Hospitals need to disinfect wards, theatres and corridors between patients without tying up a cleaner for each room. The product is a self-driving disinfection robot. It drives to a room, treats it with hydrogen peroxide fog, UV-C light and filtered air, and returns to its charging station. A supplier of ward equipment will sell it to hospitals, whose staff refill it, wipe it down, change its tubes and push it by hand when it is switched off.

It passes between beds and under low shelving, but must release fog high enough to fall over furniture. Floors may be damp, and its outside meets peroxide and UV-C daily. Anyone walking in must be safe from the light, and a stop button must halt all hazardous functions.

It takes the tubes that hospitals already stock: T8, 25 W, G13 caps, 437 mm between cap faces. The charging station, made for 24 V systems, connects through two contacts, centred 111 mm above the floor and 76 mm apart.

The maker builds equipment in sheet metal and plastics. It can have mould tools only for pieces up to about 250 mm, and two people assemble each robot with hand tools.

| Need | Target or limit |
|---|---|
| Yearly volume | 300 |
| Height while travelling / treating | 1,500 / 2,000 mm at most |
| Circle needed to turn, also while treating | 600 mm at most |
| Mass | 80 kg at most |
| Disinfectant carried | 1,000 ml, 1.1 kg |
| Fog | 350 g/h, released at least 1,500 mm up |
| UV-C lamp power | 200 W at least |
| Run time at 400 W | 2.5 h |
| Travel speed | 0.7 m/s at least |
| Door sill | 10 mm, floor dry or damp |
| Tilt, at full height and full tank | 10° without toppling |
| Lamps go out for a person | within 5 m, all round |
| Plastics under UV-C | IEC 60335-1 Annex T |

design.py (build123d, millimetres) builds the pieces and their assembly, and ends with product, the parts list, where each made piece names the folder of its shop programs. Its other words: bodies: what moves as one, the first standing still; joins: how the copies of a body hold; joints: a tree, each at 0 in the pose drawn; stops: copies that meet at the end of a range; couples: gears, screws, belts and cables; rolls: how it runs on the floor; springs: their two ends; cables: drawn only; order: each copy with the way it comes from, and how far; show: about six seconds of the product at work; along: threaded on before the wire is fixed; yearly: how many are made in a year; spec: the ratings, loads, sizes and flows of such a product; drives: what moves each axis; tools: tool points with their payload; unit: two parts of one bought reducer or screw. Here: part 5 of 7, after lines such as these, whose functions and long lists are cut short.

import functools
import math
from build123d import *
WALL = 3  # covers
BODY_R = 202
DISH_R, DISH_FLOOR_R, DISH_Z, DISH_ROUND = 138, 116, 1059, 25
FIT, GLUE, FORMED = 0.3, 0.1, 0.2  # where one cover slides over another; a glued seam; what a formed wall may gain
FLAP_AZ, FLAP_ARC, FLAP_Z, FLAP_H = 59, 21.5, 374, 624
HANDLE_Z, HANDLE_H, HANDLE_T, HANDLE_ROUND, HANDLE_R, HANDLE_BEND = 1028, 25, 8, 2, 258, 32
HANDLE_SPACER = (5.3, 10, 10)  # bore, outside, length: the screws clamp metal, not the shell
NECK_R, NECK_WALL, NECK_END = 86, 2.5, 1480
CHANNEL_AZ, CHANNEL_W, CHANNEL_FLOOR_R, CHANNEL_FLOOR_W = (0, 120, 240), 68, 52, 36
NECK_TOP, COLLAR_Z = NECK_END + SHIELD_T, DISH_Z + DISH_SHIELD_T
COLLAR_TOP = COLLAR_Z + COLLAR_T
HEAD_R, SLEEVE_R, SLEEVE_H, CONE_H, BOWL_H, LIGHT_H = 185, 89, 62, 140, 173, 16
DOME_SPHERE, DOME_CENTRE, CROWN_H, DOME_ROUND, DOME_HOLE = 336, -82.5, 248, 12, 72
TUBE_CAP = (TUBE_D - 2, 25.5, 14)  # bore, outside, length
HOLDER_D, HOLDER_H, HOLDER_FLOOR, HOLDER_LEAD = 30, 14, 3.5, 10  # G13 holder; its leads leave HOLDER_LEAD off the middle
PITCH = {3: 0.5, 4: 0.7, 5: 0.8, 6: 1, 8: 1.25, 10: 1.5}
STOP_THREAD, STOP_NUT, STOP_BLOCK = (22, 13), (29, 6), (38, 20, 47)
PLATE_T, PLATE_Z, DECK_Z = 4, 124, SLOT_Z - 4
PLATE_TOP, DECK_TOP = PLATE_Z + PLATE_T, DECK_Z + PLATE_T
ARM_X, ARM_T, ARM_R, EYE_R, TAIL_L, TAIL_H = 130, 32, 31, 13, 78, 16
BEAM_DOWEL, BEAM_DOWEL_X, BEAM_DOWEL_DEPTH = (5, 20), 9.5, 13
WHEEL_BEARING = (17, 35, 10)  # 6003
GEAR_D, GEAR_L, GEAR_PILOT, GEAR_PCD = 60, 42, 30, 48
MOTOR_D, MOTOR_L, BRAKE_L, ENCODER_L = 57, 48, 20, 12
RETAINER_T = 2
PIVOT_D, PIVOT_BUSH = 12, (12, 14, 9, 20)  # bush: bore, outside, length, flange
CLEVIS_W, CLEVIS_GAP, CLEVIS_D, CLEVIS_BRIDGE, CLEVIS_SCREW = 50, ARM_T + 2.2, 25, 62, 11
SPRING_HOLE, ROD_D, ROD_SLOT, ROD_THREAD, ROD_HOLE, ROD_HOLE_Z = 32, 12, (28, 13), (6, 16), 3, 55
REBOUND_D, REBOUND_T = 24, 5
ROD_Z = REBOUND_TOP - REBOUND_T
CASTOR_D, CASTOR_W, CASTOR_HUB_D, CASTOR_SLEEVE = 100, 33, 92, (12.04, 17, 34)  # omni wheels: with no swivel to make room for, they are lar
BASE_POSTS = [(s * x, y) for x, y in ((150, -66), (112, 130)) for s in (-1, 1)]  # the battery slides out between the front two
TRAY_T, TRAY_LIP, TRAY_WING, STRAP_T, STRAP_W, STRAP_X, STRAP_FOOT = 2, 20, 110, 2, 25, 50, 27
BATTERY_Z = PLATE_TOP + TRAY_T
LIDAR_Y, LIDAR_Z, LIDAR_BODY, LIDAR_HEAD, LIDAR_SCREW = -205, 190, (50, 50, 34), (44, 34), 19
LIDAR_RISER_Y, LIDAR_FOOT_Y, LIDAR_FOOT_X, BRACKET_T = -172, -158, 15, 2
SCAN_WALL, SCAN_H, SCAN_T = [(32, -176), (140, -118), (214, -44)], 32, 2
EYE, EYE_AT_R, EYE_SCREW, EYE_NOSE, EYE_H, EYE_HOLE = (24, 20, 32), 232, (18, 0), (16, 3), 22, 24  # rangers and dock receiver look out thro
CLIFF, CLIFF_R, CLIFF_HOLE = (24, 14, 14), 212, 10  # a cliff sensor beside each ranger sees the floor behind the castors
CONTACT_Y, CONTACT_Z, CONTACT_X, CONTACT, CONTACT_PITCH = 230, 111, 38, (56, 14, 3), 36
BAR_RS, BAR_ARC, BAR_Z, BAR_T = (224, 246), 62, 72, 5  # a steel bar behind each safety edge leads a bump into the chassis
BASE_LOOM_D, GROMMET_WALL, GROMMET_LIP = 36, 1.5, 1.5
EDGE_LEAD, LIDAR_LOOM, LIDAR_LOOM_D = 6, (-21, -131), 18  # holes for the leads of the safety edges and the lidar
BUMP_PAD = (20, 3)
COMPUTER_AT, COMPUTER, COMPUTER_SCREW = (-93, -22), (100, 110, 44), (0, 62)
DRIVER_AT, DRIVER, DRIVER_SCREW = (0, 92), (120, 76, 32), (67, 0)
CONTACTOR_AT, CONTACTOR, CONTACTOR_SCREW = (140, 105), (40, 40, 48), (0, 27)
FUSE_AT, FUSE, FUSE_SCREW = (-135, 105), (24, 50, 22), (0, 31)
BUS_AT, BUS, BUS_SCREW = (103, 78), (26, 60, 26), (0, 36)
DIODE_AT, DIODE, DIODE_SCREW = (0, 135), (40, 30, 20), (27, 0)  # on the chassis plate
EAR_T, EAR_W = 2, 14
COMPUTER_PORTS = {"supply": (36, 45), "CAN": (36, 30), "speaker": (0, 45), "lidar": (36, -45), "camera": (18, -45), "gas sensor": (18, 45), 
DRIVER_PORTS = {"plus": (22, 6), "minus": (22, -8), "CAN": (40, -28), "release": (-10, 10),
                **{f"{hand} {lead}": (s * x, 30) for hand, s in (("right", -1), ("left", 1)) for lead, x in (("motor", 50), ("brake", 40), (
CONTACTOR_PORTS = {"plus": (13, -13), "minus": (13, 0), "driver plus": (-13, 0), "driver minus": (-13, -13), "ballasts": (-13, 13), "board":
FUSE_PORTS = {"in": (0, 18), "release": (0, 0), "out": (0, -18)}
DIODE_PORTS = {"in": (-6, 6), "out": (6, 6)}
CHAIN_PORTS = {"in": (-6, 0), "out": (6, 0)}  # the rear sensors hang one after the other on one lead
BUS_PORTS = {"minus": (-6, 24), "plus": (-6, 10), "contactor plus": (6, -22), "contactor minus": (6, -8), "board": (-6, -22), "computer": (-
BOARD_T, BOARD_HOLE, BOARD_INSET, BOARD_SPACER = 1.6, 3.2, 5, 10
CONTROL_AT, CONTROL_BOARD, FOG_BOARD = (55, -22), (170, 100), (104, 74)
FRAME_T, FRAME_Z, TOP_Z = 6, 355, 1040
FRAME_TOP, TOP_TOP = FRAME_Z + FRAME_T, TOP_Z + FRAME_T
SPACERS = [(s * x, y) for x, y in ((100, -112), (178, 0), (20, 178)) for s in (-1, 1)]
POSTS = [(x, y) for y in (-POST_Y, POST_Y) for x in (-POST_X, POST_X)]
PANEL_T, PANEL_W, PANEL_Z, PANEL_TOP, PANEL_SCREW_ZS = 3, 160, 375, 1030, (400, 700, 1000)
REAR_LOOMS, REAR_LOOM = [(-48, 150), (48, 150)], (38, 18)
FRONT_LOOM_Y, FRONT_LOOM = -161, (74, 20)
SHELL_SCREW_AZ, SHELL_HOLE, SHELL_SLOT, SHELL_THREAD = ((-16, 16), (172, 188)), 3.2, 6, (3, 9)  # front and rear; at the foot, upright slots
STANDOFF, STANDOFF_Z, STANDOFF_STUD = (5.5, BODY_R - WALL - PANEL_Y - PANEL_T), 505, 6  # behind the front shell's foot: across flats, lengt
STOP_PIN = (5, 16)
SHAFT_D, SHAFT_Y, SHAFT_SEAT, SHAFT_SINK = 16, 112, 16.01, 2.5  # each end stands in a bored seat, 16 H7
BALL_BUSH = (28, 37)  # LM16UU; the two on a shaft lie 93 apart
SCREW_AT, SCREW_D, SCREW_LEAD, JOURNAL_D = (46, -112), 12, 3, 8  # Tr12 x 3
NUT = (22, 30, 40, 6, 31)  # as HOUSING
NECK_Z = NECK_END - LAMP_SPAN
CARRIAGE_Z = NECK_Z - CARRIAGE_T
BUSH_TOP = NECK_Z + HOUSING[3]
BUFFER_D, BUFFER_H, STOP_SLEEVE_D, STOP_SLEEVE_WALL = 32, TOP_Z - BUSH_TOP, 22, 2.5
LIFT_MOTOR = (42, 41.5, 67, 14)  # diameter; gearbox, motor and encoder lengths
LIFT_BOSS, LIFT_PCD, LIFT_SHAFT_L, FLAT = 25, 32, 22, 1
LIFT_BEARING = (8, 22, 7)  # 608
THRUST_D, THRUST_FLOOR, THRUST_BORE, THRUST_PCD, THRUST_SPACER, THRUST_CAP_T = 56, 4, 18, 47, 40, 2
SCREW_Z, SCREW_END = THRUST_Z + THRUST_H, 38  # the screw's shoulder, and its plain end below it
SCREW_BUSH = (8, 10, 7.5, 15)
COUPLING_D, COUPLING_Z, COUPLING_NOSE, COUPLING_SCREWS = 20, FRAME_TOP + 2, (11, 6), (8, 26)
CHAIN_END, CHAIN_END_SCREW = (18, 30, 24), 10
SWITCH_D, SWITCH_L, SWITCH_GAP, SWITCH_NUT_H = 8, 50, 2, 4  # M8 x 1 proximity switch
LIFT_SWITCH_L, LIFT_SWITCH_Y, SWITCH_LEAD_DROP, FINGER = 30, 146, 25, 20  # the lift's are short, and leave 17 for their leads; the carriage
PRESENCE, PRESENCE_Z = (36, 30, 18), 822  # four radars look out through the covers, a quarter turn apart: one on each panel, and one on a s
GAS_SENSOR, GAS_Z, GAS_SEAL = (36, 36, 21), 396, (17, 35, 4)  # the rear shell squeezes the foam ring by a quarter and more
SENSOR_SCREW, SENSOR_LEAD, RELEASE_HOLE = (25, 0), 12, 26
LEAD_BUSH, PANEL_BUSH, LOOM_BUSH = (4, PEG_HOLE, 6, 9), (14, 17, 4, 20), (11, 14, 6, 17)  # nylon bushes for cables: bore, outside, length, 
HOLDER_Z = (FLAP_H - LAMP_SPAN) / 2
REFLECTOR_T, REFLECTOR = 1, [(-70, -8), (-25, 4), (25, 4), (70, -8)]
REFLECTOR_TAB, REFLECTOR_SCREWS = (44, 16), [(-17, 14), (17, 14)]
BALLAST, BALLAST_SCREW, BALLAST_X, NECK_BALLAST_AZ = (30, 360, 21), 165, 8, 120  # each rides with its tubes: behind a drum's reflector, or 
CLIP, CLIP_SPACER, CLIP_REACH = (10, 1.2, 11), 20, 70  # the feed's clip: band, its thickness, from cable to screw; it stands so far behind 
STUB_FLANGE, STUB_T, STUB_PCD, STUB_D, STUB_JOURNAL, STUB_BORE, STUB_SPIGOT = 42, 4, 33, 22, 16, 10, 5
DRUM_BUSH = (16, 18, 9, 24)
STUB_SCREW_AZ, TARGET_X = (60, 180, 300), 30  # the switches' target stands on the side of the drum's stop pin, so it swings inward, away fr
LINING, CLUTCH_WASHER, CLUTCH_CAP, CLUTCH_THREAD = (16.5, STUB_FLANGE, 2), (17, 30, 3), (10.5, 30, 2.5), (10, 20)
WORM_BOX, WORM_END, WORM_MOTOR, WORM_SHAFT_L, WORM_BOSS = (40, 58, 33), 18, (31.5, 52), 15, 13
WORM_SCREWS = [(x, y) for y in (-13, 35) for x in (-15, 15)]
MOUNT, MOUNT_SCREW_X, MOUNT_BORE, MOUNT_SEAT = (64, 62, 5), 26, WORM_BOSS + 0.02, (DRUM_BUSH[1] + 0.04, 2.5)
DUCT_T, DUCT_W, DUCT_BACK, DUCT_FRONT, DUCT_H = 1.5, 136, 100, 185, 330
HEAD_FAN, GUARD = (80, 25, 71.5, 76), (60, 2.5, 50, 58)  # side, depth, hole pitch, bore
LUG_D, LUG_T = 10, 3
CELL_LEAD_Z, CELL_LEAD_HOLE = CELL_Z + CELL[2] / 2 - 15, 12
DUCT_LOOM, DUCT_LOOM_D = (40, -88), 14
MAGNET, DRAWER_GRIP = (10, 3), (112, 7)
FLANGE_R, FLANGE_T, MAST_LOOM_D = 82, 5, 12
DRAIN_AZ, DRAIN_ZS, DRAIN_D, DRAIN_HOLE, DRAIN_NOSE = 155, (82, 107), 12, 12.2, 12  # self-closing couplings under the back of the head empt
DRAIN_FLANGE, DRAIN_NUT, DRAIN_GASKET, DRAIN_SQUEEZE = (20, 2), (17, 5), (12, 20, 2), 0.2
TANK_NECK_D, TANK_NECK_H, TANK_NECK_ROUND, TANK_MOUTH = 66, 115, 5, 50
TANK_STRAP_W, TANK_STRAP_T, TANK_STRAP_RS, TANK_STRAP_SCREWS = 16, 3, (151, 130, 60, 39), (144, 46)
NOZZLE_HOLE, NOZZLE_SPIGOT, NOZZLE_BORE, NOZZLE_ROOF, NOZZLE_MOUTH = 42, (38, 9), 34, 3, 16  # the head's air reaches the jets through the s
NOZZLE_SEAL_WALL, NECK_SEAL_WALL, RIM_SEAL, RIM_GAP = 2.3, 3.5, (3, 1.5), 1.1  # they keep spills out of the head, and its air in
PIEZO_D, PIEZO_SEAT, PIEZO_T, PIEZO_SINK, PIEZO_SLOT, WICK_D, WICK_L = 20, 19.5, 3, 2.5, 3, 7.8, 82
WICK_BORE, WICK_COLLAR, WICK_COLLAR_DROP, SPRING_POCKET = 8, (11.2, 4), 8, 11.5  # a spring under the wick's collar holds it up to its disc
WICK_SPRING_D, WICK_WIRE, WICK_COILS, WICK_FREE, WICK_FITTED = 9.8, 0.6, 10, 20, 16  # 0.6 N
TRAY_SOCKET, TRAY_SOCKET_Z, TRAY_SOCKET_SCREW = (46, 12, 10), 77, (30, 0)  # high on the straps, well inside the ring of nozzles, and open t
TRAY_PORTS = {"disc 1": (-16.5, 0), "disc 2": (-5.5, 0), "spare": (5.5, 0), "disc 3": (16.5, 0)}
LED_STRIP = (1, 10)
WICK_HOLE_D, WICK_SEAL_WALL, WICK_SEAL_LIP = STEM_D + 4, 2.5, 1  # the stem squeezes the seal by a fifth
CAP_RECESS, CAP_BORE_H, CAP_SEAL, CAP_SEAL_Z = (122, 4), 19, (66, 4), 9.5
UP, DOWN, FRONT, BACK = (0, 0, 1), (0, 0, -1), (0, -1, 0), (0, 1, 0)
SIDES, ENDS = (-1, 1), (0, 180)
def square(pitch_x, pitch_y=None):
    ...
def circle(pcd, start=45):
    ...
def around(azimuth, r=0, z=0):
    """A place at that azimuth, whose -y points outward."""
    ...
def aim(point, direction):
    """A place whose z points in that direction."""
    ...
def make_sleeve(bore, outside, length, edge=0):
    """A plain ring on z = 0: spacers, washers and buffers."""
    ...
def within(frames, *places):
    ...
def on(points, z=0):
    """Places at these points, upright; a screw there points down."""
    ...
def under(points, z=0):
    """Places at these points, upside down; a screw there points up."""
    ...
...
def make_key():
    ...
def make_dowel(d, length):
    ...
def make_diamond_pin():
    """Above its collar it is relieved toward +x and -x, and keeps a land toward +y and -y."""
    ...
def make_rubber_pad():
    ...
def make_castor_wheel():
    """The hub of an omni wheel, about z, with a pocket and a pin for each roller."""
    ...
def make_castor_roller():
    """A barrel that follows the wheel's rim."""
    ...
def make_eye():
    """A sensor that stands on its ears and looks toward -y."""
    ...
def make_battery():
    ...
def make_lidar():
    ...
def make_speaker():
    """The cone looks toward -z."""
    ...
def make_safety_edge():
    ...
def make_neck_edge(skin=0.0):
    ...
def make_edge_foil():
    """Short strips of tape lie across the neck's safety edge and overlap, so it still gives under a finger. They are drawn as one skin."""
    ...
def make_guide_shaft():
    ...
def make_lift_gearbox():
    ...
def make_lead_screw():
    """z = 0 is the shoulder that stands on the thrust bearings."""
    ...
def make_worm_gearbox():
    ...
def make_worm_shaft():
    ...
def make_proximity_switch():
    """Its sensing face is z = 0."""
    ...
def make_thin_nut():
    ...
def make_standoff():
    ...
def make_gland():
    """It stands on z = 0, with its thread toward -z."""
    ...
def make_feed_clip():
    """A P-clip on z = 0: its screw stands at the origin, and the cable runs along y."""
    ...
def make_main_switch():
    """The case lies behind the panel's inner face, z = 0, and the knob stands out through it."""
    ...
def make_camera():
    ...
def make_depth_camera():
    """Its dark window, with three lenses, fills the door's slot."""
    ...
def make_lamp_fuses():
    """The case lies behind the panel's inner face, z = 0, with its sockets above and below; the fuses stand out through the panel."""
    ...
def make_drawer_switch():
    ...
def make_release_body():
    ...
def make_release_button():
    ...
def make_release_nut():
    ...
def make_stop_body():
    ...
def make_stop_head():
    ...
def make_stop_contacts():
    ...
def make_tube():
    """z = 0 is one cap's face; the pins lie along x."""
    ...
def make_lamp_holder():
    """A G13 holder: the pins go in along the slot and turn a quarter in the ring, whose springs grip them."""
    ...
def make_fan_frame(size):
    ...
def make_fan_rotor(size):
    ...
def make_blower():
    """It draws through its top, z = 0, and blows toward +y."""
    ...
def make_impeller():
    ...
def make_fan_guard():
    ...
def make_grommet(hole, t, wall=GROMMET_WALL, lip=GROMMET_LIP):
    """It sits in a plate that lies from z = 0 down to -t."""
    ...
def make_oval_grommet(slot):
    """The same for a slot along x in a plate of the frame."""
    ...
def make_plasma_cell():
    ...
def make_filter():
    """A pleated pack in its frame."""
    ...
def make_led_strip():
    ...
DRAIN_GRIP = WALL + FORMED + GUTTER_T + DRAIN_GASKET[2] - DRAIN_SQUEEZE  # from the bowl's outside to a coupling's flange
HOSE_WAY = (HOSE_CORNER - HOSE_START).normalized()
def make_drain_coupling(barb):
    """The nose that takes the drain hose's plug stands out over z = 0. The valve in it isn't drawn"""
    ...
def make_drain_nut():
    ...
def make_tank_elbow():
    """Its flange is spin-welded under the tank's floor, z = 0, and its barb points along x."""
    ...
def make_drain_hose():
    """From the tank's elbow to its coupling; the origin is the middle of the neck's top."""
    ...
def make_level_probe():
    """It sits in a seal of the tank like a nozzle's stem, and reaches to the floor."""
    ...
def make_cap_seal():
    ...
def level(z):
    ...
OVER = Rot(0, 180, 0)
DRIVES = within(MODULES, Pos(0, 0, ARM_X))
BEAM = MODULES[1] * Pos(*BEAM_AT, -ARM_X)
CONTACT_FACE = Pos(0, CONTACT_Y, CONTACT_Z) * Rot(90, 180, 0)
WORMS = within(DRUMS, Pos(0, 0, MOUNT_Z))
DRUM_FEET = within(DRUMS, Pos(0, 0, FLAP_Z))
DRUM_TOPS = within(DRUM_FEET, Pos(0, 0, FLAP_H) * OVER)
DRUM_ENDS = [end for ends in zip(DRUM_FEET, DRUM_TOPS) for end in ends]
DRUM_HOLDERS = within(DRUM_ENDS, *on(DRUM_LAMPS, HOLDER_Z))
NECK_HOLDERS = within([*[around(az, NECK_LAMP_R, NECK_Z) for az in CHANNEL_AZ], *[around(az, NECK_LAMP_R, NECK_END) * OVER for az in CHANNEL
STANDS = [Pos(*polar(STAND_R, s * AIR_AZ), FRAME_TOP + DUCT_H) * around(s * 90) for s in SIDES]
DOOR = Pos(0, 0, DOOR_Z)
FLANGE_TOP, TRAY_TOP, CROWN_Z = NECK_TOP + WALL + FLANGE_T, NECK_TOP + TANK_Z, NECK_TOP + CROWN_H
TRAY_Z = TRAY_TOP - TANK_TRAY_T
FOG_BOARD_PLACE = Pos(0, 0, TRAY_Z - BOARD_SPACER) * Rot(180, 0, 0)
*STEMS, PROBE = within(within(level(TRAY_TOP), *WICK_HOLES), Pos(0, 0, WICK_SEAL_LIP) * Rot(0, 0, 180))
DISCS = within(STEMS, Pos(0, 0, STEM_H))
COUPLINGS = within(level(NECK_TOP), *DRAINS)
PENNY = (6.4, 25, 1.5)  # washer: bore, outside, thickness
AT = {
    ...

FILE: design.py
    "Bowl shield": level(NECK_END), "Head bowl": level(NECK_TOP), "Head flange": level(NECK_TOP + WALL), "Head fan": level(FLANGE_TOP), "Head fan rotor": level(FLANGE_TOP),
    "Head column": on(COLUMNS, FLANGE_TOP), "Tank tray": level(TRAY_Z), "Fog board": [FOG_BOARD_PLACE], "Tank": level(TRAY_TOP),
    "Wick seal": within(level(TRAY_TOP), *WICK_HOLES), "Tank strap": [around(az, 0, TRAY_TOP) for az in CHANNEL_AZ],
    "Light ring": level(NECK_TOP + BOWL_H + GLUE), "LED strip": level(NECK_TOP + BOWL_H + (LIGHT_H - LED_STRIP[1]) / 2), "Head dome": level(NECK_TOP + DOME_Z),
    "Nozzle stem": STEMS, "Atomiser": DISCS, "Wick": DISCS,
    "Wick spring": within(DISCS, Pos(0, 0, -WICK_COLLAR_DROP - WICK_FITTED)), "Level probe": [PROBE], "Tray socket": [around(az, 0, TRAY_TOP) * STRAP_WING for az in CHANNEL_AZ],
    "Overflow pipe": on(TANK_PORTS[:1], TRAY_TOP), "Tank elbow": [Plane((*TANK_PORTS[1], TRAY_TOP), x_dir=HOSE_WAY, z_dir=UP).location], "Drain hose": level(NECK_TOP),
    "Drip gutter": level(NECK_TOP), "Gutter coupling": COUPLINGS[:1], "Tank coupling": COUPLINGS[1:], "Coupling nut": COUPLINGS, "Coupling gasket": within(COUPLINGS, Pos(0, 0, -DRAIN_GRIP)),
    "Nozzle seal": rays(NOZZLE_AZS, NOZZLE_RIM, NECK_TOP), "Nozzle": rays(NOZZLE_AZS, NOZZLE_RIM + GROMMET_LIP, NECK_TOP),
    "Tank neck seal": level(CROWN_Z), "Rim seal": level(NECK_TOP + DOME_Z - RIM_GAP),
    "Filler cap": level(CROWN_Z), "Cap seal": level(CROWN_Z + CAP_SEAL_Z), "Vent tube": [Pos(0, 0, CROWN_Z) * VENT_TUBE],
}

# Screws that go into metal are set with medium thread locker, which isn't drawn
SCREWS = {  # standard, diameter, length and places
    "Fork screw": ("ISO10642", 6, 16, on(FORK_SCREWS, PLATE_TOP)),
    "Rear sensor screw": ("ISO4762", 3, 6, on(REAR_SENSOR_SCREWS, PLATE_TOP + EAR_T)),
    "Base post screw": ("ISO4762", 6, 16, under(BASE_POSTS, PLATE_Z)),
    "Gearbox screw": ("ISO4762", 5, 45, within(DRIVES, *on(circle(GEAR_PCD), ARM_T + RETAINER_T))),
    "Wheel screw": ("ISO4762", 6, 16, within(AT["Wheel washer"], Pos(0, 0, PENNY[2]))),
    "Beam screw": ("ISO4762", 8, 50, within([BEAM], Pos(0, 0, -ARM_T) * OVER, Pos(0, 0, 2 * ARM_X + ARM_T))),
    "Clevis screw": ("ISO4762", 6, 20, on(CLEVIS_SCREWS, PLATE_TOP)),
    "Pin set screw": ("ISO4026", 4, 6, within(AT["Clevis"] + AT["Castor fork"], PIN_LOCK * Pos(0, 0, 6 - (CLEVIS_D - PIVOT_D) / 2))),
    "Rebound screw": ("ISO4762", 6, 12, under(SPRINGS, ROD_Z - PENNY[2])),
    "Strap screw": ("ISO4762", 4, 8, on(STRAP_SCREWS, BATTERY_Z + STRAP_T)),
    "Lidar screw": ("ISO4762", 3, 8, under(LIDAR_SCREWS, LIDAR_Z - BRACKET_T)),
    "Bracket screw": ("ISO4762", 4, 6, on(LIDAR_FOOT_SCREWS, PLATE_TOP + BRACKET_T) + on(SCAN_SCREWS, DECK_TOP + SCAN_T)),
    "Speaker screw": ("ISO4762", 3, 5, within(PANELS[1:], *on(SPEAKER_SCREWS, PANEL_T + EAR_T))),
    "Contact screw": ("ISO10642", 3, 16, within([CONTACT_FACE], *on(CONTACT_SCREWS, CONTACT[2]))),
    "Contact block screw": ("TAPPING", 3.5, 19, on(CONTACT_BLOCK_SCREWS, PLATE_TOP)),
    "Deck screw": ("ISO4762", 6, 16, on(BASE_POSTS + SPRINGS, DECK_TOP)),
    "Spacer screw": ("ISO4762", 6, 16, under(SPACERS, DECK_Z)),
    "Unit screw": ("ISO4762", 4, 6, on(UNIT_SCREWS, DECK_TOP + EAR_T)),
    "Diode screw": ("ISO4762", 4, 6, on(DIODE_SCREWS, PLATE_TOP + EAR_T)),
    "Control board screw": ("ISO4762", 3, 16, on(CONTROL_SCREWS, DECK_TOP + BOARD_SPACER + BOARD_T)),
    "Bar screw": ("ISO4762", 6, 16, under(RING_SPACERS, BAR_Z)),
    "Ring spacer screw": ("ISO10642", 6, 16, on(RING_SPACERS, PLATE_TOP)),
    "Ring screw": ("TAPPING", 3.5, 19, within(AT["Bumper bar"], *on(BAR_SCREWS, BAR_T))),
    "Skirt screw": ("TAPPING", 3.5, 12, within(AT["Skirt"], *SKIRT_SCREWS)),
    "Band block screw": ("ISO4762", 4, 12, on(BAND_BLOCK_SCREWS, PLATE_TOP)),
    "Band screw": ("ISO10642", 4, 10, within(AT["Dark band"], *BAND_SCREWS)),
    "Frame screw": ("ISO4762", 6, 20, on(SPACERS, FRAME_TOP)),
    "Post screw": ("ISO4762", 6, 20, under(POSTS, FRAME_Z) + on(POSTS, TOP_TOP)),
    "Shaft screw": ("ISO4762", 8, 20, under(SHAFTS, FRAME_Z) + on(SHAFTS, TOP_TOP)),
    "Lift motor screw": ("ISO4762", 4, 12, on(LIFT_MOTOR_SCREWS, FRAME_TOP)),
    "Flap motor screw": ("ISO10642", 4, 10, within(WORMS, *on(WORM_SCREWS, MOUNT[2]))),
    "Mount screw": ("ISO4762", 4, 10, under(MOUNT_SCREWS, MOUNT_Z)),
    "Air fan screw": ("ISO4762", 4, 8, under(AIR_FAN_SCREWS, FRAME_Z - LUG_T)),
    "Guard screw": ("ISO7380", 4, 8, on(GUARD_SCREWS, FRAME_TOP + GUARD[1])),
    "Coupling set screw": ("ISO4026", 4, 6, within(AT["Coupling"], *[aim((0, FLAT - JOURNAL_D / 2 - 6, z), FRONT) for z in COUPLING_SCREWS])),
    "Thrust screw": ("ISO4762", 4, 65, on(THRUST_SCREWS, SCREW_Z + THRUST_CAP_T)),
    "Ball bush screw": ("ISO4762", 4, 16, on(BUSH_SCREWS, BUSH_TOP)),
    "Lead nut screw": ("ISO4762", 4, 16, under(NUT_SCREWS, CARRIAGE_Z - NUT[3])),
    "Neck screw": ("ISO4762", 5, 25, under(PORTS, CARRIAGE_Z)),
    "Chain screw": ("ISO4762", 4, 20, on(CHAIN_END_SCREWS, NECK_Z)),
    "Neck holder screw": ("ISO4762", 3, 12, within(NECK_HOLDERS, Pos(0, 0, HOLDER_FLOOR))),
    "Drum holder screw": ("TAPPING", 2.9, 10, within(DRUM_HOLDERS, Pos(0, 0, HOLDER_FLOOR))),
    "Reflector screw": ("TAPPING", 2.9, 10, within(DRUM_ENDS, *on(REFLECTOR_SCREWS, HOLDER_Z + REFLECTOR_T))),
    "Hood screw": ("TAPPING", 2.9, 10, within(AT["Drum hood"], *HOOD_SCREWS)),
    "Stub screw": ("TAPPING", 3.5, 12, within(DRUM_TOPS, *under(STUB_SCREWS, -STUB_T))),
    "Target screw": ("TAPPING", 3.5, 8, [foot * Pos(s * TARGET_X, 0, FLAP_H) for s, foot in zip(SIDES, DRUM_FEET)]),
    "Clutch screw": ("ISO7380", CLUTCH_THREAD[0], 20, within(AT["Clutch cap"], Pos(0, 0, CLUTCH_CAP[2]))),
    "Ballast screw": ("ISO7380", 3, 8, within(AT["Drum reflector"], *DRUM_BALLAST_HOLES) + within([around(NECK_BALLAST_AZ, 0, NECK_Z + 0.5)], *LINER_HOLES)),
    "Clip screw": ("ISO7380", 4, 30, within(AT["Feed clip"], Pos(0, 0, 2 * CLIP[1]))),
    "Duct screw": ("ISO7380", 4, 6, on(DUCT_SCREWS, FRAME_TOP + DUCT_T)),
    "Cell screw": ("ISO7380", 4, 8, within(AT["Air duct"], *CELL_SCREWS)),
    "Roof screw": ("TAPPING", 2.9, 10, within(DUCTS, *on(ROOF_SCREWS, FRAME_TOP + DUCT_H + PANEL_T))),
    "Drawer switch screw": ("ISO4762", 3, 8, on(DRAWER_SWITCH_SCREWS, FRAME_TOP + EAR_T)),
    "Panel screw": ("ISO7380", 4, 16, within(PANELS, *on(PANEL_SCREWS, PANEL_T))),
    "Panel unit screw": ("ISO7380", 4, 10, [*within(PANELS[:1], *on(pair(0, CHAIN_END_SCREW, *CHAIN_FIXED), PANEL_T)), *within(PANELS[1:], *on(LAMP_FUSES_SCREWS + MAIN_SWITCH_SCREWS, PANEL_T))]),
    "Sensor screw": ("ISO4762", 3, 5, within(PANELS[:1], *on(SENSOR_SCREWS, PANEL_T + EAR_T)) + within(PANELS[1:], *on(BACK_SENSOR_SCREWS, PANEL_T + EAR_T))),
    "Stand screw": ("ISO4762", 3, 5, within(within(STANDS, *STAND_THREADS), Pos(0, 0, EAR_T))),
    "Shell screw": ("ISO7380", 3, 10, [around(az, BODY_R, z) * Rot(90, 0, 0) for az, z, _, _ in FRONT_FIXINGS + REAR_FIXINGS]),
    "Handle block screw": ("ISO4762", 5, 20, on(HANDLE_BLOCK_SCREWS, TOP_TOP)),
    "Handle screw": ("ISO7380", 5, 30, within(level(HANDLE_Z), *HANDLE_HOLES)),
    "Door screw": ("TAPPING", 2.9, 13, within(within([DOOR], *DOOR_SCREWS), Pos(0, 0, FORMED))),
    "Collar screw": ("ISO10642", 4, 25, on(COLLAR_SCREWS, COLLAR_TOP)),
    "Head screw": ("ISO4762", 5, 20, on(PORTS, FLANGE_TOP)),
    "Head fan screw": ("ISO4762", 4, 30, on(square(HEAD_FAN[2]), FLANGE_TOP + HEAD_FAN[1])),
    "Column screw": ("ISO10642", 4, 12, under(COLUMNS, FLANGE_TOP - FLANGE_T)),
    "Tray screw": ("ISO7380", 4, 12, on(COLUMNS, TRAY_TOP)),
    "Fog board screw": ("ISO4762", 3, 16, within([FOG_BOARD_PLACE], *on(board_holes(FOG_BOARD), BOARD_T))),
    "Tray socket screw": ("ISO4762", 3, 6, within(within(AT["Tank strap"], *WING_THREADS), Pos(0, 0, EAR_T))),
    "Tank strap screw": ("ISO7380", 3, 6, on(TANK_STRAP_FEET, TRAY_TOP + TANK_STRAP_T)),
    "Dome screw": ("ISO7380", 3, 6, on(DOME_SCREWS, CROWN_Z)),
}
AT.update({name: screw[3] for name, screw in SCREWS.items()})


def copies(name, shape=None):
    shape = shape or make_screw(*SCREWS[name][:3])
    return [place * shape for place in AT[name]]


if __name__ == "__main__":
    assembly = Compound(children=[
        *copies("Chassis plate", make_chassis_plate()),  # Chassis plate
        *copies("Base deck", make_base_deck()),  # Base deck
        *copies("Base post", make_base_post()),  # Base post
        *copies("Castor fork", make_castor_fork()),  # Castor fork
        *copies("Castor wheel", make_castor_wheel()),  # Castor wheel
        *copies("Castor roller", make_castor_roller()),  # Castor roller
        *copies("Castor sleeve", make_sleeve(*CASTOR_SLEEVE)),  # Castor sleeve
        *copies("Castor pin", make_dowel(PIVOT_D, CLEVIS_W)),  # Castor pin
        *copies("Swing arm", make_swing_arm()),  # Swing arm
        *copies("Mirrored swing arm", make_mirrored_swing_arm()),  # Mirrored swing arm
        *copies("Cross beam", make_cross_beam()),  # Cross beam
        *copies("Beam dowel", make_dowel(*BEAM_DOWEL)),  # Beam dowel
        *copies("Beam diamond pin", make_diamond_pin()),  # Beam diamond pin
        *copies("Wheel gearbox", make_wheel_gearbox()),  # Wheel gearbox
        *copies("Wheel motor", make_can(MOTOR_D, -GEAR_L - MOTOR_L, -GEAR_L)),  # Wheel motor
        *copies("Wheel brake", make_can(MOTOR_D - 2, -GEAR_L - MOTOR_L - BRAKE_L, -GEAR_L - MOTOR_L)),  # Wheel brake
        *copies("Wheel encoder", make_can(MOTOR_D - 12, -GEAR_L - MOTOR_L - BRAKE_L - ENCODER_L, -GEAR_L - MOTOR_L - BRAKE_L)),  # Wheel encoder
        *copies("Wheel gearbox shaft", make_wheel_output()),  # Wheel gearbox shaft
        *copies("Pivot bush", make_flanged_bush(PIVOT_BUSH)),  # Pivot bush
        *copies("Wheel bearing outer ring", make_bearing_ring(WHEEL_BEARING, True)),  # Wheel bearing outer ring
        *copies("Wheel bearing inner ring", make_bearing_ring(WHEEL_BEARING, False)),  # Wheel bearing inner ring
        *copies("Bearing retainer", make_bearing_retainer()),  # Bearing retainer
        *copies("Wheel spacer", make_wheel_spacer()),  # Wheel spacer
        *copies("Wheel axle", make_wheel_axle()),  # Wheel axle
        *copies("Wheel key", make_key()),  # Wheel key
        *copies("Wheel hub", make_wheel_hub()),  # Wheel hub
        *copies("Tyre", make_tyre()),  # Tyre
        *copies("Wheel washer", make_sleeve(*PENNY)),  # Wheel washer
        *copies("Clevis", make_clevis()),  # Clevis
        *copies("Pivot pin", make_dowel(PIVOT_D, CLEVIS_W)),  # Pivot pin
        *copies("Suspension spring", make_suspension_spring()),  # Suspension spring
        *copies("Spring rod", make_spring_rod()),  # Spring rod
        *copies("Rebound buffer", make_sleeve(0.97 * ROD_D, REBOUND_D, REBOUND_T)),  # Rebound buffer
        *copies("Rebound washer", make_sleeve(*PENNY)),  # Rebound washer
        *copies("Bump pad", make_rubber_pad()),  # Bump pad
        *copies("Battery tray", make_battery_tray()),  # Battery tray
        *copies("Battery", make_battery()),  # Battery
        *copies("Battery strap", make_battery_strap()),  # Battery strap
        *copies("Lidar bracket", make_lidar_bracket()),  # Lidar bracket
        *copies("Lidar", make_lidar()),  # Lidar

        *copies("Scan wall", make_scan_wall()),  # Scan wall
        *copies("Speaker", make_speaker()),  # Speaker
        *copies("Rear ranger", make_eye()),  # Rear ranger
        *copies("Dock receiver", make_eye()),  # Dock receiver
        *copies("Cliff sensor", make_unit(CLIFF, EYE_SCREW, CHAIN_PORTS, thread=3)),  # Cliff sensor
        *copies("Contact block", make_contact_block()),  # Contact block
        *copies("Charging contact", make_charging_contact()),  # Charging contact
        *copies("Computer", make_unit(COMPUTER, COMPUTER_SCREW, COMPUTER_PORTS, 10)),  # Computer
        *copies("Servo driver", make_unit(DRIVER, DRIVER_SCREW, DRIVER_PORTS, 12)),  # Servo driver
        *copies("Contactor", make_unit(CONTACTOR, CONTACTOR_SCREW, CONTACTOR_PORTS)),  # Contactor
        *copies("Fuse holder", make_unit(FUSE, FUSE_SCREW, FUSE_PORTS)),  # Fuse holder
        *copies("Bus block", make_unit(BUS, BUS_SCREW, BUS_PORTS)),  # Bus block
        *copies("Charge diode", make_unit(DIODE, DIODE_SCREW, DIODE_PORTS)),  # Charge diode
        *copies("Control board", make_control_board()),  # Control board
        *copies("Board spacer", make_sleeve(3.2, 6, BOARD_SPACER)),  # Board spacer
        *copies("Band block", make_band_block()),  # Band block
        *copies("Ring block", make_ring_block()),  # Ring block
        *copies("Loom grommet", make_grommet(BASE_LOOM_D, PLATE_T)),  # Loom grommet
        *copies("Lidar grommet", make_grommet(LIDAR_LOOM_D, PLATE_T)),  # Lidar grommet
        *copies("Frame grommet", make_grommet(DUCT_LOOM_D, FRAME_T)),  # Frame grommet
        *copies("Panel grommet", make_grommet(SENSOR_LEAD, PANEL_T)),  # Panel grommet
        *copies("Duct grommet", make_grommet(CELL_LEAD_HOLE, DUCT_T)),  # Duct grommet
        *copies("Rear grommet", make_oval_grommet(REAR_LOOM)),  # Rear grommet
        *copies("Front grommet", make_oval_grommet(FRONT_LOOM)),  # Front grommet
        *copies("Panel bush", make_flanged_bush(PANEL_BUSH)),  # Panel bush
        *copies("Lead bush", make_flanged_bush(LEAD_BUSH)),  # Lead bush
        *copies("Loom bush", make_flanged_bush(LOOM_BUSH)),  # Loom bush
        *copies("Ring spacer", make_ring_spacer()),  # Ring spacer
        *copies("Bumper bar", make_bumper_bar()),  # Bumper bar
        *copies("Skirt", make_skirt()),  # Skirt
        *copies("Bumper ring", make_bumper_ring()),  # Bumper ring
        *copies("Dark band", make_dark_band()),  # Dark band
        *copies("Rear band", make_rear_band()),  # Rear band
        *copies("Base shell", make_base_shell()),  # Base shell
        *copies("Rear base shell", make_rear_base_shell()),  # Rear base shell
        *copies("Safety edge", make_safety_edge()),  # Safety edge
        *copies("Frame spacer", make_frame_spacer()),  # Frame spacer
        *copies("Frame deck", make_frame_deck()),  # Frame deck
        *copies("Frame post", make_frame_post()),  # Frame post
        *copies("Top plate", make_top_plate()),  # Top plate
        *copies("Sensor panel", make_sensor_panel()),  # Sensor panel
        *copies("Ballast panel", make_ballast_panel()),  # Ballast panel
        *copies("Guide shaft", make_guide_shaft()),  # Guide shaft
        *copies("Stop sleeve", make_stop_sleeve()),  # Stop sleeve
        *copies("Lift buffer", make_sleeve(0.97 * SHAFT_D, BUFFER_D, BUFFER_H, 1)),  # Lift buffer
        *copies("Lift gearbox", make_lift_gearbox()),  # Lift gearbox
        *copies("Lift motor", make_can(LIFT_MOTOR[0] - 0.2, -sum(LIFT_MOTOR[1:3]), -LIFT_MOTOR[1])),  # Lift motor
        *copies("Lift encoder", make_can(LIFT_MOTOR[0] - 4, -sum(LIFT_MOTOR[1:]), -sum(LIFT_MOTOR[1:3]))),  # Lift encoder
        *copies("Lift gearbox shaft", make_flat_shaft(-9.9, LIFT_SHAFT_L, 6)),  # Lift gearbox shaft
        *copies("Coupling", make_coupling()),  # Coupling
        *copies("Lead screw", make_lead_screw()),  # Lead screw
        *copies("Lead nut", make_flanged_runner(NUT, SCREW_D + 0.1, 0)),  # Lead nut
        *copies("Thrust spacer", make_sleeve(4.2, 8, THRUST_SPACER)),  # Thrust spacer
        *copies("Thrust block", make_thrust_block()),  # Thrust block
        *copies("Thrust cap", make_thrust_cap()),  # Thrust cap
        *copies("Thrust bearing outer ring", make_bearing_ring(LIFT_BEARING, True)),  # Thrust bearing outer ring
        *copies("Thrust bearing inner ring", make_bearing_ring(LIFT_BEARING, False)),  # Thrust bearing inner ring
        *copies("Lead screw bush", make_flanged_bush(SCREW_BUSH)),  # Lead screw bush
        *copies("Carriage", make_carriage()),  # Carriage
        *copies("Bush housing", make_bush_housing()),  # Bush housing
        *copies("Ball bush", make_sleeve(SHAFT_D + 0.04, *BALL_BUSH, 0.5)),  # Ball bush
        *copies("Chain end", make_case(CHAIN_END, pair(0, CHAIN_END_SCREW))),  # Chain end
        *copies("Proximity switch", make_proximity_switch()),  # Proximity switch
        *copies("Lift switch", make_can(SWITCH_D, 0, LIFT_SWITCH_L)),  # Lift switch
        *copies("Switch nut", make_thin_nut()),  # Switch nut
        *copies("Ballast", make_case(BALLAST, pair(0, BALLAST_SCREW), 3)),  # Ballast
        *copies("Ballast fuse block", make_lamp_fuses()),  # Ballast fuse block
        *copies("Main switch", make_main_switch()),  # Main switch
        *copies("Camera", make_camera()),  # Camera
        *copies("Depth camera", make_depth_camera()),  # Depth camera
        *copies("Gas sensor", make_unit(GAS_SENSOR, SENSOR_SCREW, thread=3)),  # Gas sensor
        *copies("Gas sensor seal", make_sleeve(*GAS_SEAL)),  # Gas sensor seal
        *copies("Front presence sensor", make_unit(PRESENCE, SENSOR_SCREW, thread=3)),  # Front presence sensor
        *copies("Side presence sensor", make_unit(PRESENCE, SENSOR_SCREW, thread=3)),  # Side presence sensor
        *copies("Rear presence sensor", make_unit(PRESENCE, SENSOR_SCREW, thread=3)),  # Rear presence sensor
        *copies("Radar stand", make_radar_stand()),  # Radar stand
        *copies("Flap gearbox", make_worm_gearbox()),  # Flap gearbox
        *copies("Flap gearbox shaft", make_worm_shaft()),  # Flap gearbox shaft
        *copies("Flap motor", make_can(WORM_MOTOR[0], 0, WORM_MOTOR[1])),  # Flap motor
        *copies("Flap motor mount", make_flap_motor_mount()),  # Flap motor mount
        *copies("Drum bush", make_flanged_bush(DRUM_BUSH)),  # Drum bush
        *copies("Flap", make_flap()),  # Flap
        *copies("Drum floor", make_drum_floor()),  # Drum floor
        *copies("Drum hood", make_drum_hood()),  # Drum hood
        *copies("Drum post", make_drum_post()),  # Drum post
        *copies("Lamp ledge", make_lamp_ledge()),  # Lamp ledge
        *copies("Ledge shield", make_ledge_shield()),  # Ledge shield
        *copies("Drum reflector", make_drum_reflector()),  # Drum reflector
        *copies("Drive stub", make_drive_stub()),  # Drive stub
        *copies("Clutch lining", make_sleeve(*LINING)),  # Clutch lining
        *copies("Clutch washer", make_sleeve(*CLUTCH_WASHER)),  # Clutch washer
        *copies("Clutch spring", make_clutch_spring()),  # Clutch spring
        *copies("Clutch cap", make_sleeve(*CLUTCH_CAP)),  # Clutch cap
        *copies("Drum stop pin", make_dowel(*STOP_PIN)),  # Drum stop pin
        *copies("Deck stop pin", make_dowel(*STOP_PIN)),  # Deck stop pin
        *copies("Cable stub", make_cable_stub()),  # Cable stub
        *copies("Feed gland", make_gland()),  # Feed gland
        *copies("Feed clip", make_feed_clip()),  # Feed clip
        *copies("Clip spacer", make_sleeve(4.2, 8, CLIP_SPACER)),  # Clip spacer
        *copies("Drum lamp holder", make_lamp_holder()),  # Drum lamp holder
        *copies("Drum UV lamp", make_tube()),  # Drum UV lamp
        *copies("Drum tube cap", make_sleeve(*TUBE_CAP)),  # Drum tube cap
        *copies("Air fan", make_blower()),  # Air fan
        *copies("Fan guard", make_fan_guard()),  # Fan guard
        *copies("Air fan rotor", make_impeller()),  # Air fan rotor
        *copies("Right outlet duct", make_right_outlet_duct()),  # Right outlet duct
        *copies("Left outlet duct", make_left_outlet_duct()),  # Left outlet duct
        *copies("Air duct", make_air_duct()),  # Air duct
        *copies("Drawer seat", make_drawer_seat()),  # Drawer seat
        *copies("Plasma cell", make_plasma_cell()),  # Plasma cell
        *copies("Filter drawer", make_filter_drawer()),  # Filter drawer
        *copies("Filter", make_filter()),  # Filter
        *copies("Drawer magnet", make_can(MAGNET[0], 0, MAGNET[1])),  # Drawer magnet
        *copies("Drawer switch", make_drawer_switch()),  # Drawer switch
        *copies("Front shell", make_front_shell()),  # Front shell
        *copies("Rear shell", make_rear_shell()),  # Rear shell
        *copies("Shell block", make_shell_block()),  # Shell block
        *copies("Shell pin", make_dowel(*STOP_PIN)),  # Shell pin
        *copies("Shell standoff", make_standoff()),  # Shell standoff
        *copies("Top cover", make_top_cover()),  # Top cover
        *copies("Dish shield", make_dish_shield()),  # Dish shield
        *copies("Collar", make_collar()),  # Collar
        *copies("Collar spacer", make_sleeve(4.2, 8, DISH_Z - WALL - TOP_TOP)),  # Collar spacer
        *copies("Neck safety edge", make_neck_edge()),  # Neck safety edge
        *copies("Edge foil", make_edge_foil()),  # Edge foil
        *copies("Handle", make_handle()),  # Handle
        *copies("Handle block", make_handle_block()),  # Handle block
        *copies("Handle spacer", make_sleeve(*HANDLE_SPACER)),  # Handle spacer
        *copies("Door", make_door()),  # Door
        *copies("Brow", make_brow()),  # Brow
        *copies("Camera bezel", make_camera_bezel()),  # Camera bezel
        *copies("Door foot", make_door_foot()),  # Door foot
        *copies("Door lug", make_door_lug()),  # Door lug
        *copies("Emergency stop body", make_stop_body()),  # Emergency stop body
        *copies("Emergency stop head", make_stop_head()),  # Emergency stop head
        *copies("Emergency stop contacts", make_stop_contacts()),  # Emergency stop contacts
        *copies("Emergency stop nut", make_sleeve(STOP_THREAD[0], *STOP_NUT)),  # Emergency stop nut
        *copies("Brake release body", make_release_body()),  # Brake release body
        *copies("Brake release button", make_release_button()),  # Brake release button
        *copies("Brake release nut", make_release_nut()),  # Brake release nut
        *copies("Neck", make_neck()),  # Neck
        *copies("Neck reflector", make_neck_reflector()),  # Neck reflector
        *copies("Neck lamp holder", make_lamp_holder()),  # Neck lamp holder
        *copies("Neck UV lamp", make_tube()),  # Neck UV lamp
        *copies("Neck tube cap", make_sleeve(*TUBE_CAP)),  # Neck tube cap
        *copies("Bowl shield", make_bowl_shield()),  # Bowl shield
        *copies("Head bowl", make_head_bowl()),  # Head bowl
        *copies("Head flange", make_head_flange()),  # Head flange
        *copies("Head fan", make_fan_frame(HEAD_FAN)),  # Head fan
        *copies("Head fan rotor", make_fan_rotor(HEAD_FAN)),  # Head fan rotor
        *copies("Head column", make_head_column()),  # Head column
        *copies("Tank tray", make_tank_tray()),  # Tank tray
        *copies("Fog board", make_fog_board()),  # Fog board
        *copies("Tank", make_tank()),  # Tank
        *copies("Overflow pipe", make_overflow_pipe()),  # Overflow pipe
        *copies("Tank elbow", make_tank_elbow()),  # Tank elbow
        *copies("Drain hose", make_drain_hose()),  # Drain hose
        *copies("Drip gutter", make_drip_gutter()),  # Drip gutter
        *copies("Gutter coupling", make_drain_coupling(False)),  # Gutter coupling
        *copies("Tank coupling", make_drain_coupling(True)),  # Tank coupling
        *copies("Coupling gasket", make_sleeve(*DRAIN_GASKET)),  # Coupling gasket
        *copies("Coupling nut", make_drain_nut()),  # Coupling nut
        *copies("Wick seal", make_grommet(WICK_HOLE_D, WALL, WICK_SEAL_WALL, WICK_SEAL_LIP)),  # Wick seal
        *copies("Tank strap", make_tank_strap()),  # Tank strap
        *copies("Tray socket", make_unit(TRAY_SOCKET, TRAY_SOCKET_SCREW, TRAY_PORTS, thread=3)),  # Tray socket
        *copies("Level probe", make_level_probe()),  # Level probe
        *copies("Nozzle stem", make_nozzle_stem()),  # Nozzle stem
        *copies("Light ring", make_light_ring()),  # Light ring
        *copies("LED strip", make_led_strip()),  # LED strip
        *copies("Head dome", make_head_dome()),  # Head dome
        *copies("Nozzle seal", make_grommet(NOZZLE_HOLE, WALL + FORMED, NOZZLE_SEAL_WALL)),  # Nozzle seal
        *copies("Tank neck seal", make_grommet(DOME_HOLE, WALL, NECK_SEAL_WALL)),  # Tank neck seal
        *copies("Rim seal", make_sleeve(2 * (HEAD_R - FIT - RIM_SEAL[0]), 2 * (HEAD_R - FIT), RIM_SEAL[1])),  # Rim seal
        *copies("Nozzle", make_nozzle()),  # Nozzle
        *copies("Atomiser", make_can(PIEZO_D, 0, PIEZO_T)),  # Atomiser
        *copies("Wick", make_wick()),  # Wick
        *copies("Wick spring", make_wick_spring()),  # Wick spring
        *copies("Filler cap", make_filler_cap()),  # Filler cap
        *copies("Cap seal", make_cap_seal()),  # Cap seal
        *copies("Vent tube", make_vent_tube()),  # Vent tube
        *copies("Fork screw"),  # Fork screw
        *copies("Rear sensor screw"),  # Rear sensor screw
        *copies("Base post screw"),  # Base post screw
        *copies("Gearbox screw"),  # Gearbox screw
        *copies("Wheel screw"),  # Wheel screw
        *copies("Beam screw"),  # Beam screw
        *copies("Clevis screw"),  # Clevis screw
        *copies("Pin set screw"),  # Pin set screw
        *copies("Rebound screw"),  # Rebound screw
        *copies("Strap screw"),  # Strap screw
        *copies("Lidar screw"),  # Lidar screw
        *copies("Bracket screw"),  # Bracket screw
        *copies("Speaker screw"),  # Speaker screw
        *copies("Contact screw"),  # Contact screw
        *copies("Contact block screw"),  # Contact block screw
        *copies("Deck screw"),  # Deck screw
        *copies("Spacer screw"),  # Spacer screw
        *copies("Unit screw"),  # Unit screw
        *copies("Diode screw"),  # Diode screw
        *copies("Control board screw"),  # Control board screw
        *copies("Ring screw"),  # Ring screw
        *copies("Bar screw"),  # Bar screw
        *copies("Ring spacer screw"),  # Ring spacer screw
        *copies("Skirt screw"),  # Skirt screw
        *copies("Band block screw"),  # Band block screw
        *copies("Band screw"),  # Band screw
        *copies("Frame screw"),  # Frame screw
        *copies("Post screw"),  # Post screw
        *copies("Shaft screw"),  # Shaft screw
        *copies("Lift motor screw"),  # Lift motor screw
        *copies("Flap motor screw"),  # Flap motor screw
        *copies("Mount screw"),  # Mount screw
        *copies("Air fan screw"),  # Air fan screw
        *copies("Guard screw"),  # Guard screw
        *copies("Coupling set screw"),  # Coupling set screw
        *copies("Thrust screw"),  # Thrust screw
        *copies("Ball bush screw"),  # Ball bush screw
        *copies("Lead nut screw"),  # Lead nut screw
        *copies("Neck screw"),  # Neck screw
        *copies("Chain screw"),  # Chain screw
        *copies("Neck holder screw"),  # Neck holder screw
        *copies("Drum holder screw"),  # Drum holder screw
        *copies("Reflector screw"),  # Reflector screw
        *copies("Hood screw"),  # Hood screw
        *copies("Stub screw"),  # Stub screw
        *copies("Target screw"),  # Target screw
        *copies("Clutch screw"),  # Clutch screw
        *copies("Ballast screw"),  # Ballast screw
        *copies("Clip screw"),  # Clip screw
        *copies("Duct screw"),  # Duct screw
        *copies("Cell screw"),  # Cell screw
        *copies("Roof screw"),  # Roof screw
        *copies("Drawer switch screw"),  # Drawer switch screw
        *copies("Panel screw"),  # Panel screw
        *copies("Panel unit screw"),  # Panel unit screw
        *copies("Sensor screw"),  # Sensor screw
        *copies("Stand screw"),  # Stand screw
        *copies("Shell screw"),  # Shell screw
        *copies("Handle block screw"),  # Handle block screw
        *copies("Handle screw"),  # Handle screw
        *copies("Door screw"),  # Door screw
        *copies("Collar screw"),  # Collar screw
        *copies("Head screw"),  # Head screw
        *copies("Head fan screw"),  # Head fan screw
        *copies("Column screw"),  # Column screw
        *copies("Tray screw"),  # Tray screw
        *copies("Fog board screw"),  # Fog board screw
        *copies("Tray socket screw"),  # Tray socket screw
        *copies("Tank strap screw"),  # Tank strap screw
        *copies("Dome screw"),  # Dome screw
    ])

# ================================================================ product
def each(*names):
    return [f"{name}-{k + 1}" for name in names for k in range(len(AT[name]))]


def share(k, *names, of=2):
    """The k-th equal share of the copies of each piece: one side's, or one end's."""
    return [copy for name in names for copy in each(name)[k * len(AT[name]) // of:(k + 1) * len(AT[name]) // of]]


def xyz(vector):
    return [round(v, 4) + 0.0 for v in Vector(vector)]


def way(place, direction=UP):
    """A direction of a place, in the product's frame."""
    return xyz((place * Pos(direction)).position - place.position)


def place_of(copy):
    name, number = copy.rsplit("-", 1)
    return AT[name][int(number) - 1]


def made(material, finish, *names):
    return {name: {"folder": name.lower().replace(" ", "_"), "material": material, "finish": finish} for name in names}


def unit(title, material, finish, grams, *threads):
    return {"bought": title, "material": material, "finish": finish, "grams": grams, **({"threads": sum(threads, [])} if threads else {})}


def tapped(d, points, z0, z1, pitch=None, male=False):
    return [{"male": male, "d": d, "pitch": pitch or PITCH[d], "from": xyz((*p, z0)), "to": xyz((*p, z1))} for p in points]


AXIS = [(0, 0)]
ALUMINIUM, ALUMINIUM_SHEET, STEEL, STAINLESS = "aluminium 6061-T6", "aluminium 5052-H32", "mild steel S235", "stainless steel 304"
WHITE, BLACK, CREAM = "#f2f2ee plastic", "#18181a plastic", "#dcc48e plastic"
# UV-C barrier: two-pack fluoropolymer paint with rutile pigment, over a plastics primer, on both faces and the cut edges; glue faces and screw holes are masked
WHITE_BARRIER, GREY_BARRIER = "#f2f2ee paint", "#a9a9a4 paint"
CASTOR = "double-row omni wheel 100 x 33, polyurethane rollers, ball bearings on a 12 mm sleeve, 40 kg"
WHEEL_DRIVE = "brushless servo gear motor 24 V 100 W, 30:1 planetary gearbox, spring brake 0.15 N m, 1000-line encoder"
WHEEL = "drive wheel 160 x 34, polyurethane on aluminium, keyed 17 mm bore"
LIFT_DRIVE = "planetary gear motor 42 mm, 24 V, 420 rpm, 0.8 N m, with encoder"
FLAP_DRIVE = "self-locking worm gear motor 5840, 24 V 0.6 A, 10 rpm, 3.5 N m"
LEAD_SCREW = "lead screw Tr12 x 3, stainless, machined ends, with flanged polymer nut"
STOP_BUTTON = "emergency stop switch, 22 mm, fluted 30 mm head that twists free, two NC contacts, 24 V 3 A"
RELEASE_BUTTON = "panel push button 19 mm, momentary, flush, 5 A"
AIR_FAN_UNIT, HEAD_FAN_UNIT = "brushless motor blower 97 x 33, centrifugal, 24 V 10 W, 4000 rpm, 350 Pa", "brushless motor fan 80 x 25, 24 V 2 W"
LAMP = "germicidal UV-C lamp T8 G13 25 W, low ozone"
TUBE, TUBE_END = unit(LAMP, "glass", "clear", 91), unit(LAMP, "aluminium", "aluminium", 2)
HOLDER = unit("G13 lamp holder with spring clip contacts, UV-proof", "PC", WHITE, 11)
WASHER = unit("penny washer 6.4 x 25 x 1.5", "zinc steel", "zinc steel", 5)
RADAR = unit("people-tracking radar sensor 60 GHz FMCW, 140 degrees, 6 m, 24 V, with own-motion input on CAN and relay contact", "ABS", BLACK, 25)
PIN, SMALL_PIN = ({"bought": f"ISO2338 {d}x{length}"} for d, length in ((PIVOT_D, CLEVIS_W), STOP_PIN))
DRAIN_THREAD = tapped(DRAIN_D, AXIS, DRAIN_NOSE, -WALL, 1, True)

PIECES = {
    **made("ASA", WHITE, "Bumper ring", "Base shell", "Rear base shell", "Drum hood", "Lamp ledge", "Drum floor", "Brow", "Filter drawer", "Drip gutter"),
    **made("ASA", WHITE_BARRIER, "Front shell", "Rear shell", "Top cover", "Flap", "Head bowl"),
    **made(ALUMINIUM_SHEET, "white paint", "Collar"),
    **made("PA12", WHITE, "Right outlet duct", "Left outlet duct"),
    **made("ASA", BLACK, "Skirt", "Dark band", "Rear band"),
    **made("ASA", GREY_BARRIER, "Door"),
    **made("ABS", WHITE, "Ring block", "Shell block", "Door lug", "Door foot", "Drawer seat", "Drum post"),
    **made("acrylic", "#b9bcbc plastic", "Light ring"),
    **made("PP", CREAM, "Filler cap", "Nozzle"),
    **made("PP", WHITE, "Head dome", "Vent tube", "Nozzle stem"),
    **made("HDPE", WHITE, "Tank", "Overflow pipe"),
    **made("acetal (POM)", BLACK, "Contact block", "Cable stub"),
    **made("copper", "nickel", "Charging contact"),
    **made(STEEL, "zinc steel", "Chassis plate", "Bumper bar", "Bearing retainer", "Thrust cap"),
    **made(STEEL, "white paint", "Base deck"),
    **made("steel C45", "blackened steel", "Wheel axle"),
    **made("spring steel", "zinc steel", "Suspension spring", "Clutch spring"),
    **made("galvanised steel DX51D", "zinc steel", "Air duct", "Battery tray", "Battery strap", "Lidar bracket"),
    **made(STAINLESS, "stainless steel", "Tank strap", "Spring rod", "Wick spring"),
    **made(ALUMINIUM, "aluminium", "Base post", "Castor fork", "Band block", "Ring spacer", "Swing arm", "Wheel spacer", "Clevis", "Frame spacer", "Frame post", "Handle block", "Stop sleeve", "Carriage",
           "Thrust block", "Coupling", "Drive stub", "Head column", "Frame deck", "Top plate", "Mirrored swing arm", "Cross beam", "Bush housing", "Camera bezel", "Flap motor mount"),
    **made(ALUMINIUM_SHEET, "aluminium", "Sensor panel", "Ballast panel", "Head flange", "Tank tray", "Radar stand"),
    **made(ALUMINIUM_SHEET, "black paint", "Scan wall"),
    **made("aluminium 1050-H14", "polished aluminium", "Drum reflector", "Neck reflector", "Bowl shield", "Ledge shield"),
    **made("aluminium 6063-T6", "white paint", "Neck", "Handle"),
    **made("aluminium 1050-H14", "white paint", "Dish shield"),
    **made("FR4", "green plastic", "Control board", "Fog board"),

    "Castor wheel": unit(CASTOR, "PA6-GF30", BLACK, 130), "Castor roller": unit(CASTOR, "polyurethane", "dark grey plastic", 5), "Castor sleeve": unit(CASTOR, "steel", "steel", 30),
    "Wheel gearbox": unit(WHEEL_DRIVE, "steel", "steel", 800, tapped(5, circle(GEAR_PCD), 0, -14)),
    "Wheel motor": unit(WHEEL_DRIVE, "steel", "black paint", 750),
    "Wheel brake": unit(WHEEL_DRIVE, "steel", "zinc steel", 280),
    "Wheel encoder": unit(WHEEL_DRIVE, "PC", BLACK, 30),
    "Wheel gearbox shaft": unit(WHEEL_DRIVE, "steel", "steel", 25),
    "Wheel hub": unit(WHEEL, "aluminium", "aluminium", 585),
    "Tyre": unit(WHEEL, "polyurethane", "dark grey plastic", 220),
    "Wheel bearing outer ring": {"bought": "BEARING 6003"}, "Wheel bearing inner ring": {"bought": "BEARING 6003"},
    "Thrust bearing outer ring": {"bought": "BEARING 608"}, "Thrust bearing inner ring": {"bought": "BEARING 608"},
    "Wheel key": unit("parallel key DIN 6885 A 5 x 5 x 20", "steel", "steel", 3.7),
    "Wheel washer": WASHER, "Rebound washer": WASHER,
    "Pivot pin": PIN, "Castor pin": PIN, "Drum stop pin": SMALL_PIN, "Deck stop pin": SMALL_PIN, "Shell pin": SMALL_PIN,
    "Beam dowel": {"bought": f"ISO2338 {BEAM_DOWEL[0]}x{BEAM_DOWEL[1]}"},
    "Beam diamond pin": unit(f"diamond locating pin {BEAM_DOWEL[0]} x {BEAM_DOWEL[1]}, with collar, press-in shank r6, hardened and ground", "steel", "steel", 2.8),
    "Pivot bush": unit("flanged plain bush 12 x 14 x 9, flange 20, plastic", "acetal (POM)", BLACK, 0.8),
    "Drum bush": unit("flanged plain bush 16 x 18 x 9, flange 24, plastic", "acetal (POM)", BLACK, 1),
    "Lead screw bush": unit("flanged plain bush 8 x 10 x 7.5, flange 15, plastic", "acetal (POM)", BLACK, 0.5),
    "Rebound buffer": unit("rubber buffer ring 12 x 24 x 5", "rubber", "black rubber", 2),
    "Lift buffer": unit("rubber buffer ring 16 x 32 x 20", "rubber", "black rubber", 14),
    **{name: unit(f"rubber grommet, hole {hole}, panel {t}", "rubber", "black rubber", grams) for name, hole, t, grams in (
        ("Loom grommet", BASE_LOOM_D, PLATE_T, 2), ("Lidar grommet", LIDAR_LOOM_D, PLATE_T, 1), ("Panel grommet", SENSOR_LEAD, PANEL_T, 0.5), ("Duct grommet", CELL_LEAD_HOLE, DUCT_T, 0.4),
        ("Frame grommet", DUCT_LOOM_D, FRAME_T, 0.8))},
    **{name: unit(f"oval rubber grommet, slot {slot[0]} x {slot[1]}, panel {FRAME_T}", "rubber", "black rubber", grams) for name, slot, grams in (
        ("Rear grommet", REAR_LOOM, 2), ("Front grommet", FRONT_LOOM, 3.5))},
    **{name: unit(f"nylon snap bush for a cable, hole {size[1]}, bore {size[0]}", "PA6", BLACK, grams) for name, size, grams in (
        ("Lead bush", LEAD_BUSH, 0.2), ("Panel bush", PANEL_BUSH, 0.4), ("Loom bush", LOOM_BUSH, 0.5))},
    "Wick seal": unit(f"rubber grommet, hole {WICK_HOLE_D}, bore {WICK_HOLE_D - 2 * WICK_SEAL_WALL:g}, panel {WALL}", "rubber FKM", "black rubber", 1.2),
    "Nozzle seal": unit(f"silicone grommet, hole {NOZZLE_HOLE}, for a tube of {NOZZLE_SPIGOT[0]}, panel {WALL}", "silicone", "white rubber", 3),

    "Tank neck seal": unit(f"silicone grommet, hole {DOME_HOLE}, for a tube of {TANK_NECK_D}, panel {WALL}", "silicone", "white rubber", 6),
    "Rim seal": unit("self-adhesive closed-cell foam sealing tape 3 x 1.5", "foam", "white rubber", 1),
    "Gas sensor seal": unit("self-adhesive closed-cell foam ring 17 x 35 x 4", "foam", "black rubber", 0.5),
    "Fan guard": unit("finger guard for a 60 mm fan", "ABS", BLACK, 4),
    "Clutch lining": unit("friction washer 16.5 x 42 x 2", "phenolic laminate", "dark grey plastic", 3.5),
    "Clutch washer": {"bought": "ISO7089 M16"},
    "Clutch cap": unit("penny washer 10.5 x 30 x 2.5", "zinc steel", "zinc steel", 12),
    "Feed gland": {"bought": "GLAND M12"},
    "Feed clip": unit("nylon P-clip for a 6 mm cable, M4", "PA6", BLACK, 0.7),
    "Clip spacer": unit("aluminium round spacer M4 x 20, plain, outside 8", "aluminium", "aluminium", 2),
    "Shell standoff": unit("male-female hexagon standoff M3 x 24 + 6, 5.5 across flats", "brass", "nickel", 5,
                           tapped(3, AXIS, 0, -STANDOFF_STUD, male=True), tapped(3, AXIS, STANDOFF[1], STANDOFF[1] - SHELL_THREAD[1])),
    "Tank elbow": unit("spin-weld elbow with a barb for a 6 mm hose", "HDPE", WHITE, 1.5),
    "Drain hose": {**unit("silicone hose 6 x 9", "silicone", "white rubber", 6), "flexible": True},
    "Gutter coupling": unit("self-closing bulkhead quick coupling, flush inlet, M12 x 1", "PP", WHITE, 3, DRAIN_THREAD),
    "Tank coupling": unit("self-closing bulkhead quick coupling with a 6 mm barb, M12 x 1", "PP", WHITE, 3, DRAIN_THREAD),
    "Coupling nut": unit("plastic bulkhead nut M12 x 1", "PP", WHITE, 0.7, tapped(DRAIN_D, AXIS, 0, DRAIN_NUT[1], 1)),
    "Coupling gasket": unit("flat rubber gasket 12 x 20 x 2", "rubber FKM", "black rubber", 0.7),
    "Bump pad": {"bought": f"FOOT {BUMP_PAD[0]}x{BUMP_PAD[1]}"},
    "Drawer magnet": {"bought": "MAGNET 10x3"},
    "Cap seal": {"bought": f"ORING {CAP_SEAL[0]}x{CAP_SEAL[1]}", "material": "silicone"},  # 40 Shore A
    "Switch nut": {"bought": "ISO4035 M8x1"},
    "Board spacer": unit("aluminium round spacer M3 x 10, plain, outside 6", "aluminium", "aluminium", 0.6),
    "Collar spacer": unit("aluminium round spacer M4 x 10, plain, outside 8", "aluminium", "aluminium", 1),
    "Handle spacer": unit("aluminium round spacer M5 x 10, plain, outside 10", "aluminium", "aluminium", 1.5),
    "Thrust spacer": unit("aluminium round spacer M4 x 40, plain, outside 8", "aluminium", "aluminium", 4),
    "Battery": unit("lithium-ion NMC battery 24 V 60 Ah in a steel case, with protection board, thermistor, charge port and charge gauge on CAN", "steel", "#24406e paint", 9000),
    "Lidar": unit("scanning lidar 270 degrees, 25 m, 24 V 4 W", "PC", BLACK, 150, tapped(3, square(2 * LIDAR_SCREW), 0, 10)),
    "Speaker": unit("voice loudspeaker 66 mm, 8 ohm 5 W", "zinc steel", "black paint", 150),
    "Rear ranger": unit("ultrasonic range sensor, 120 degrees, 2 m, 24 V 0.3 W, on CAN", "ABS", BLACK, 18),
    "Dock receiver": unit("infrared docking sensor, 24 V 0.2 W, on CAN", "ABS", BLACK, 15),
    "Cliff sensor": unit("time-of-flight cliff sensor, 24 V 0.3 W, on CAN", "ABS", BLACK, 7),
    "Safety edge": unit("pressure-sensitive safety edge 24 x 10, self-adhesive", "rubber EPDM", "black rubber", 120),
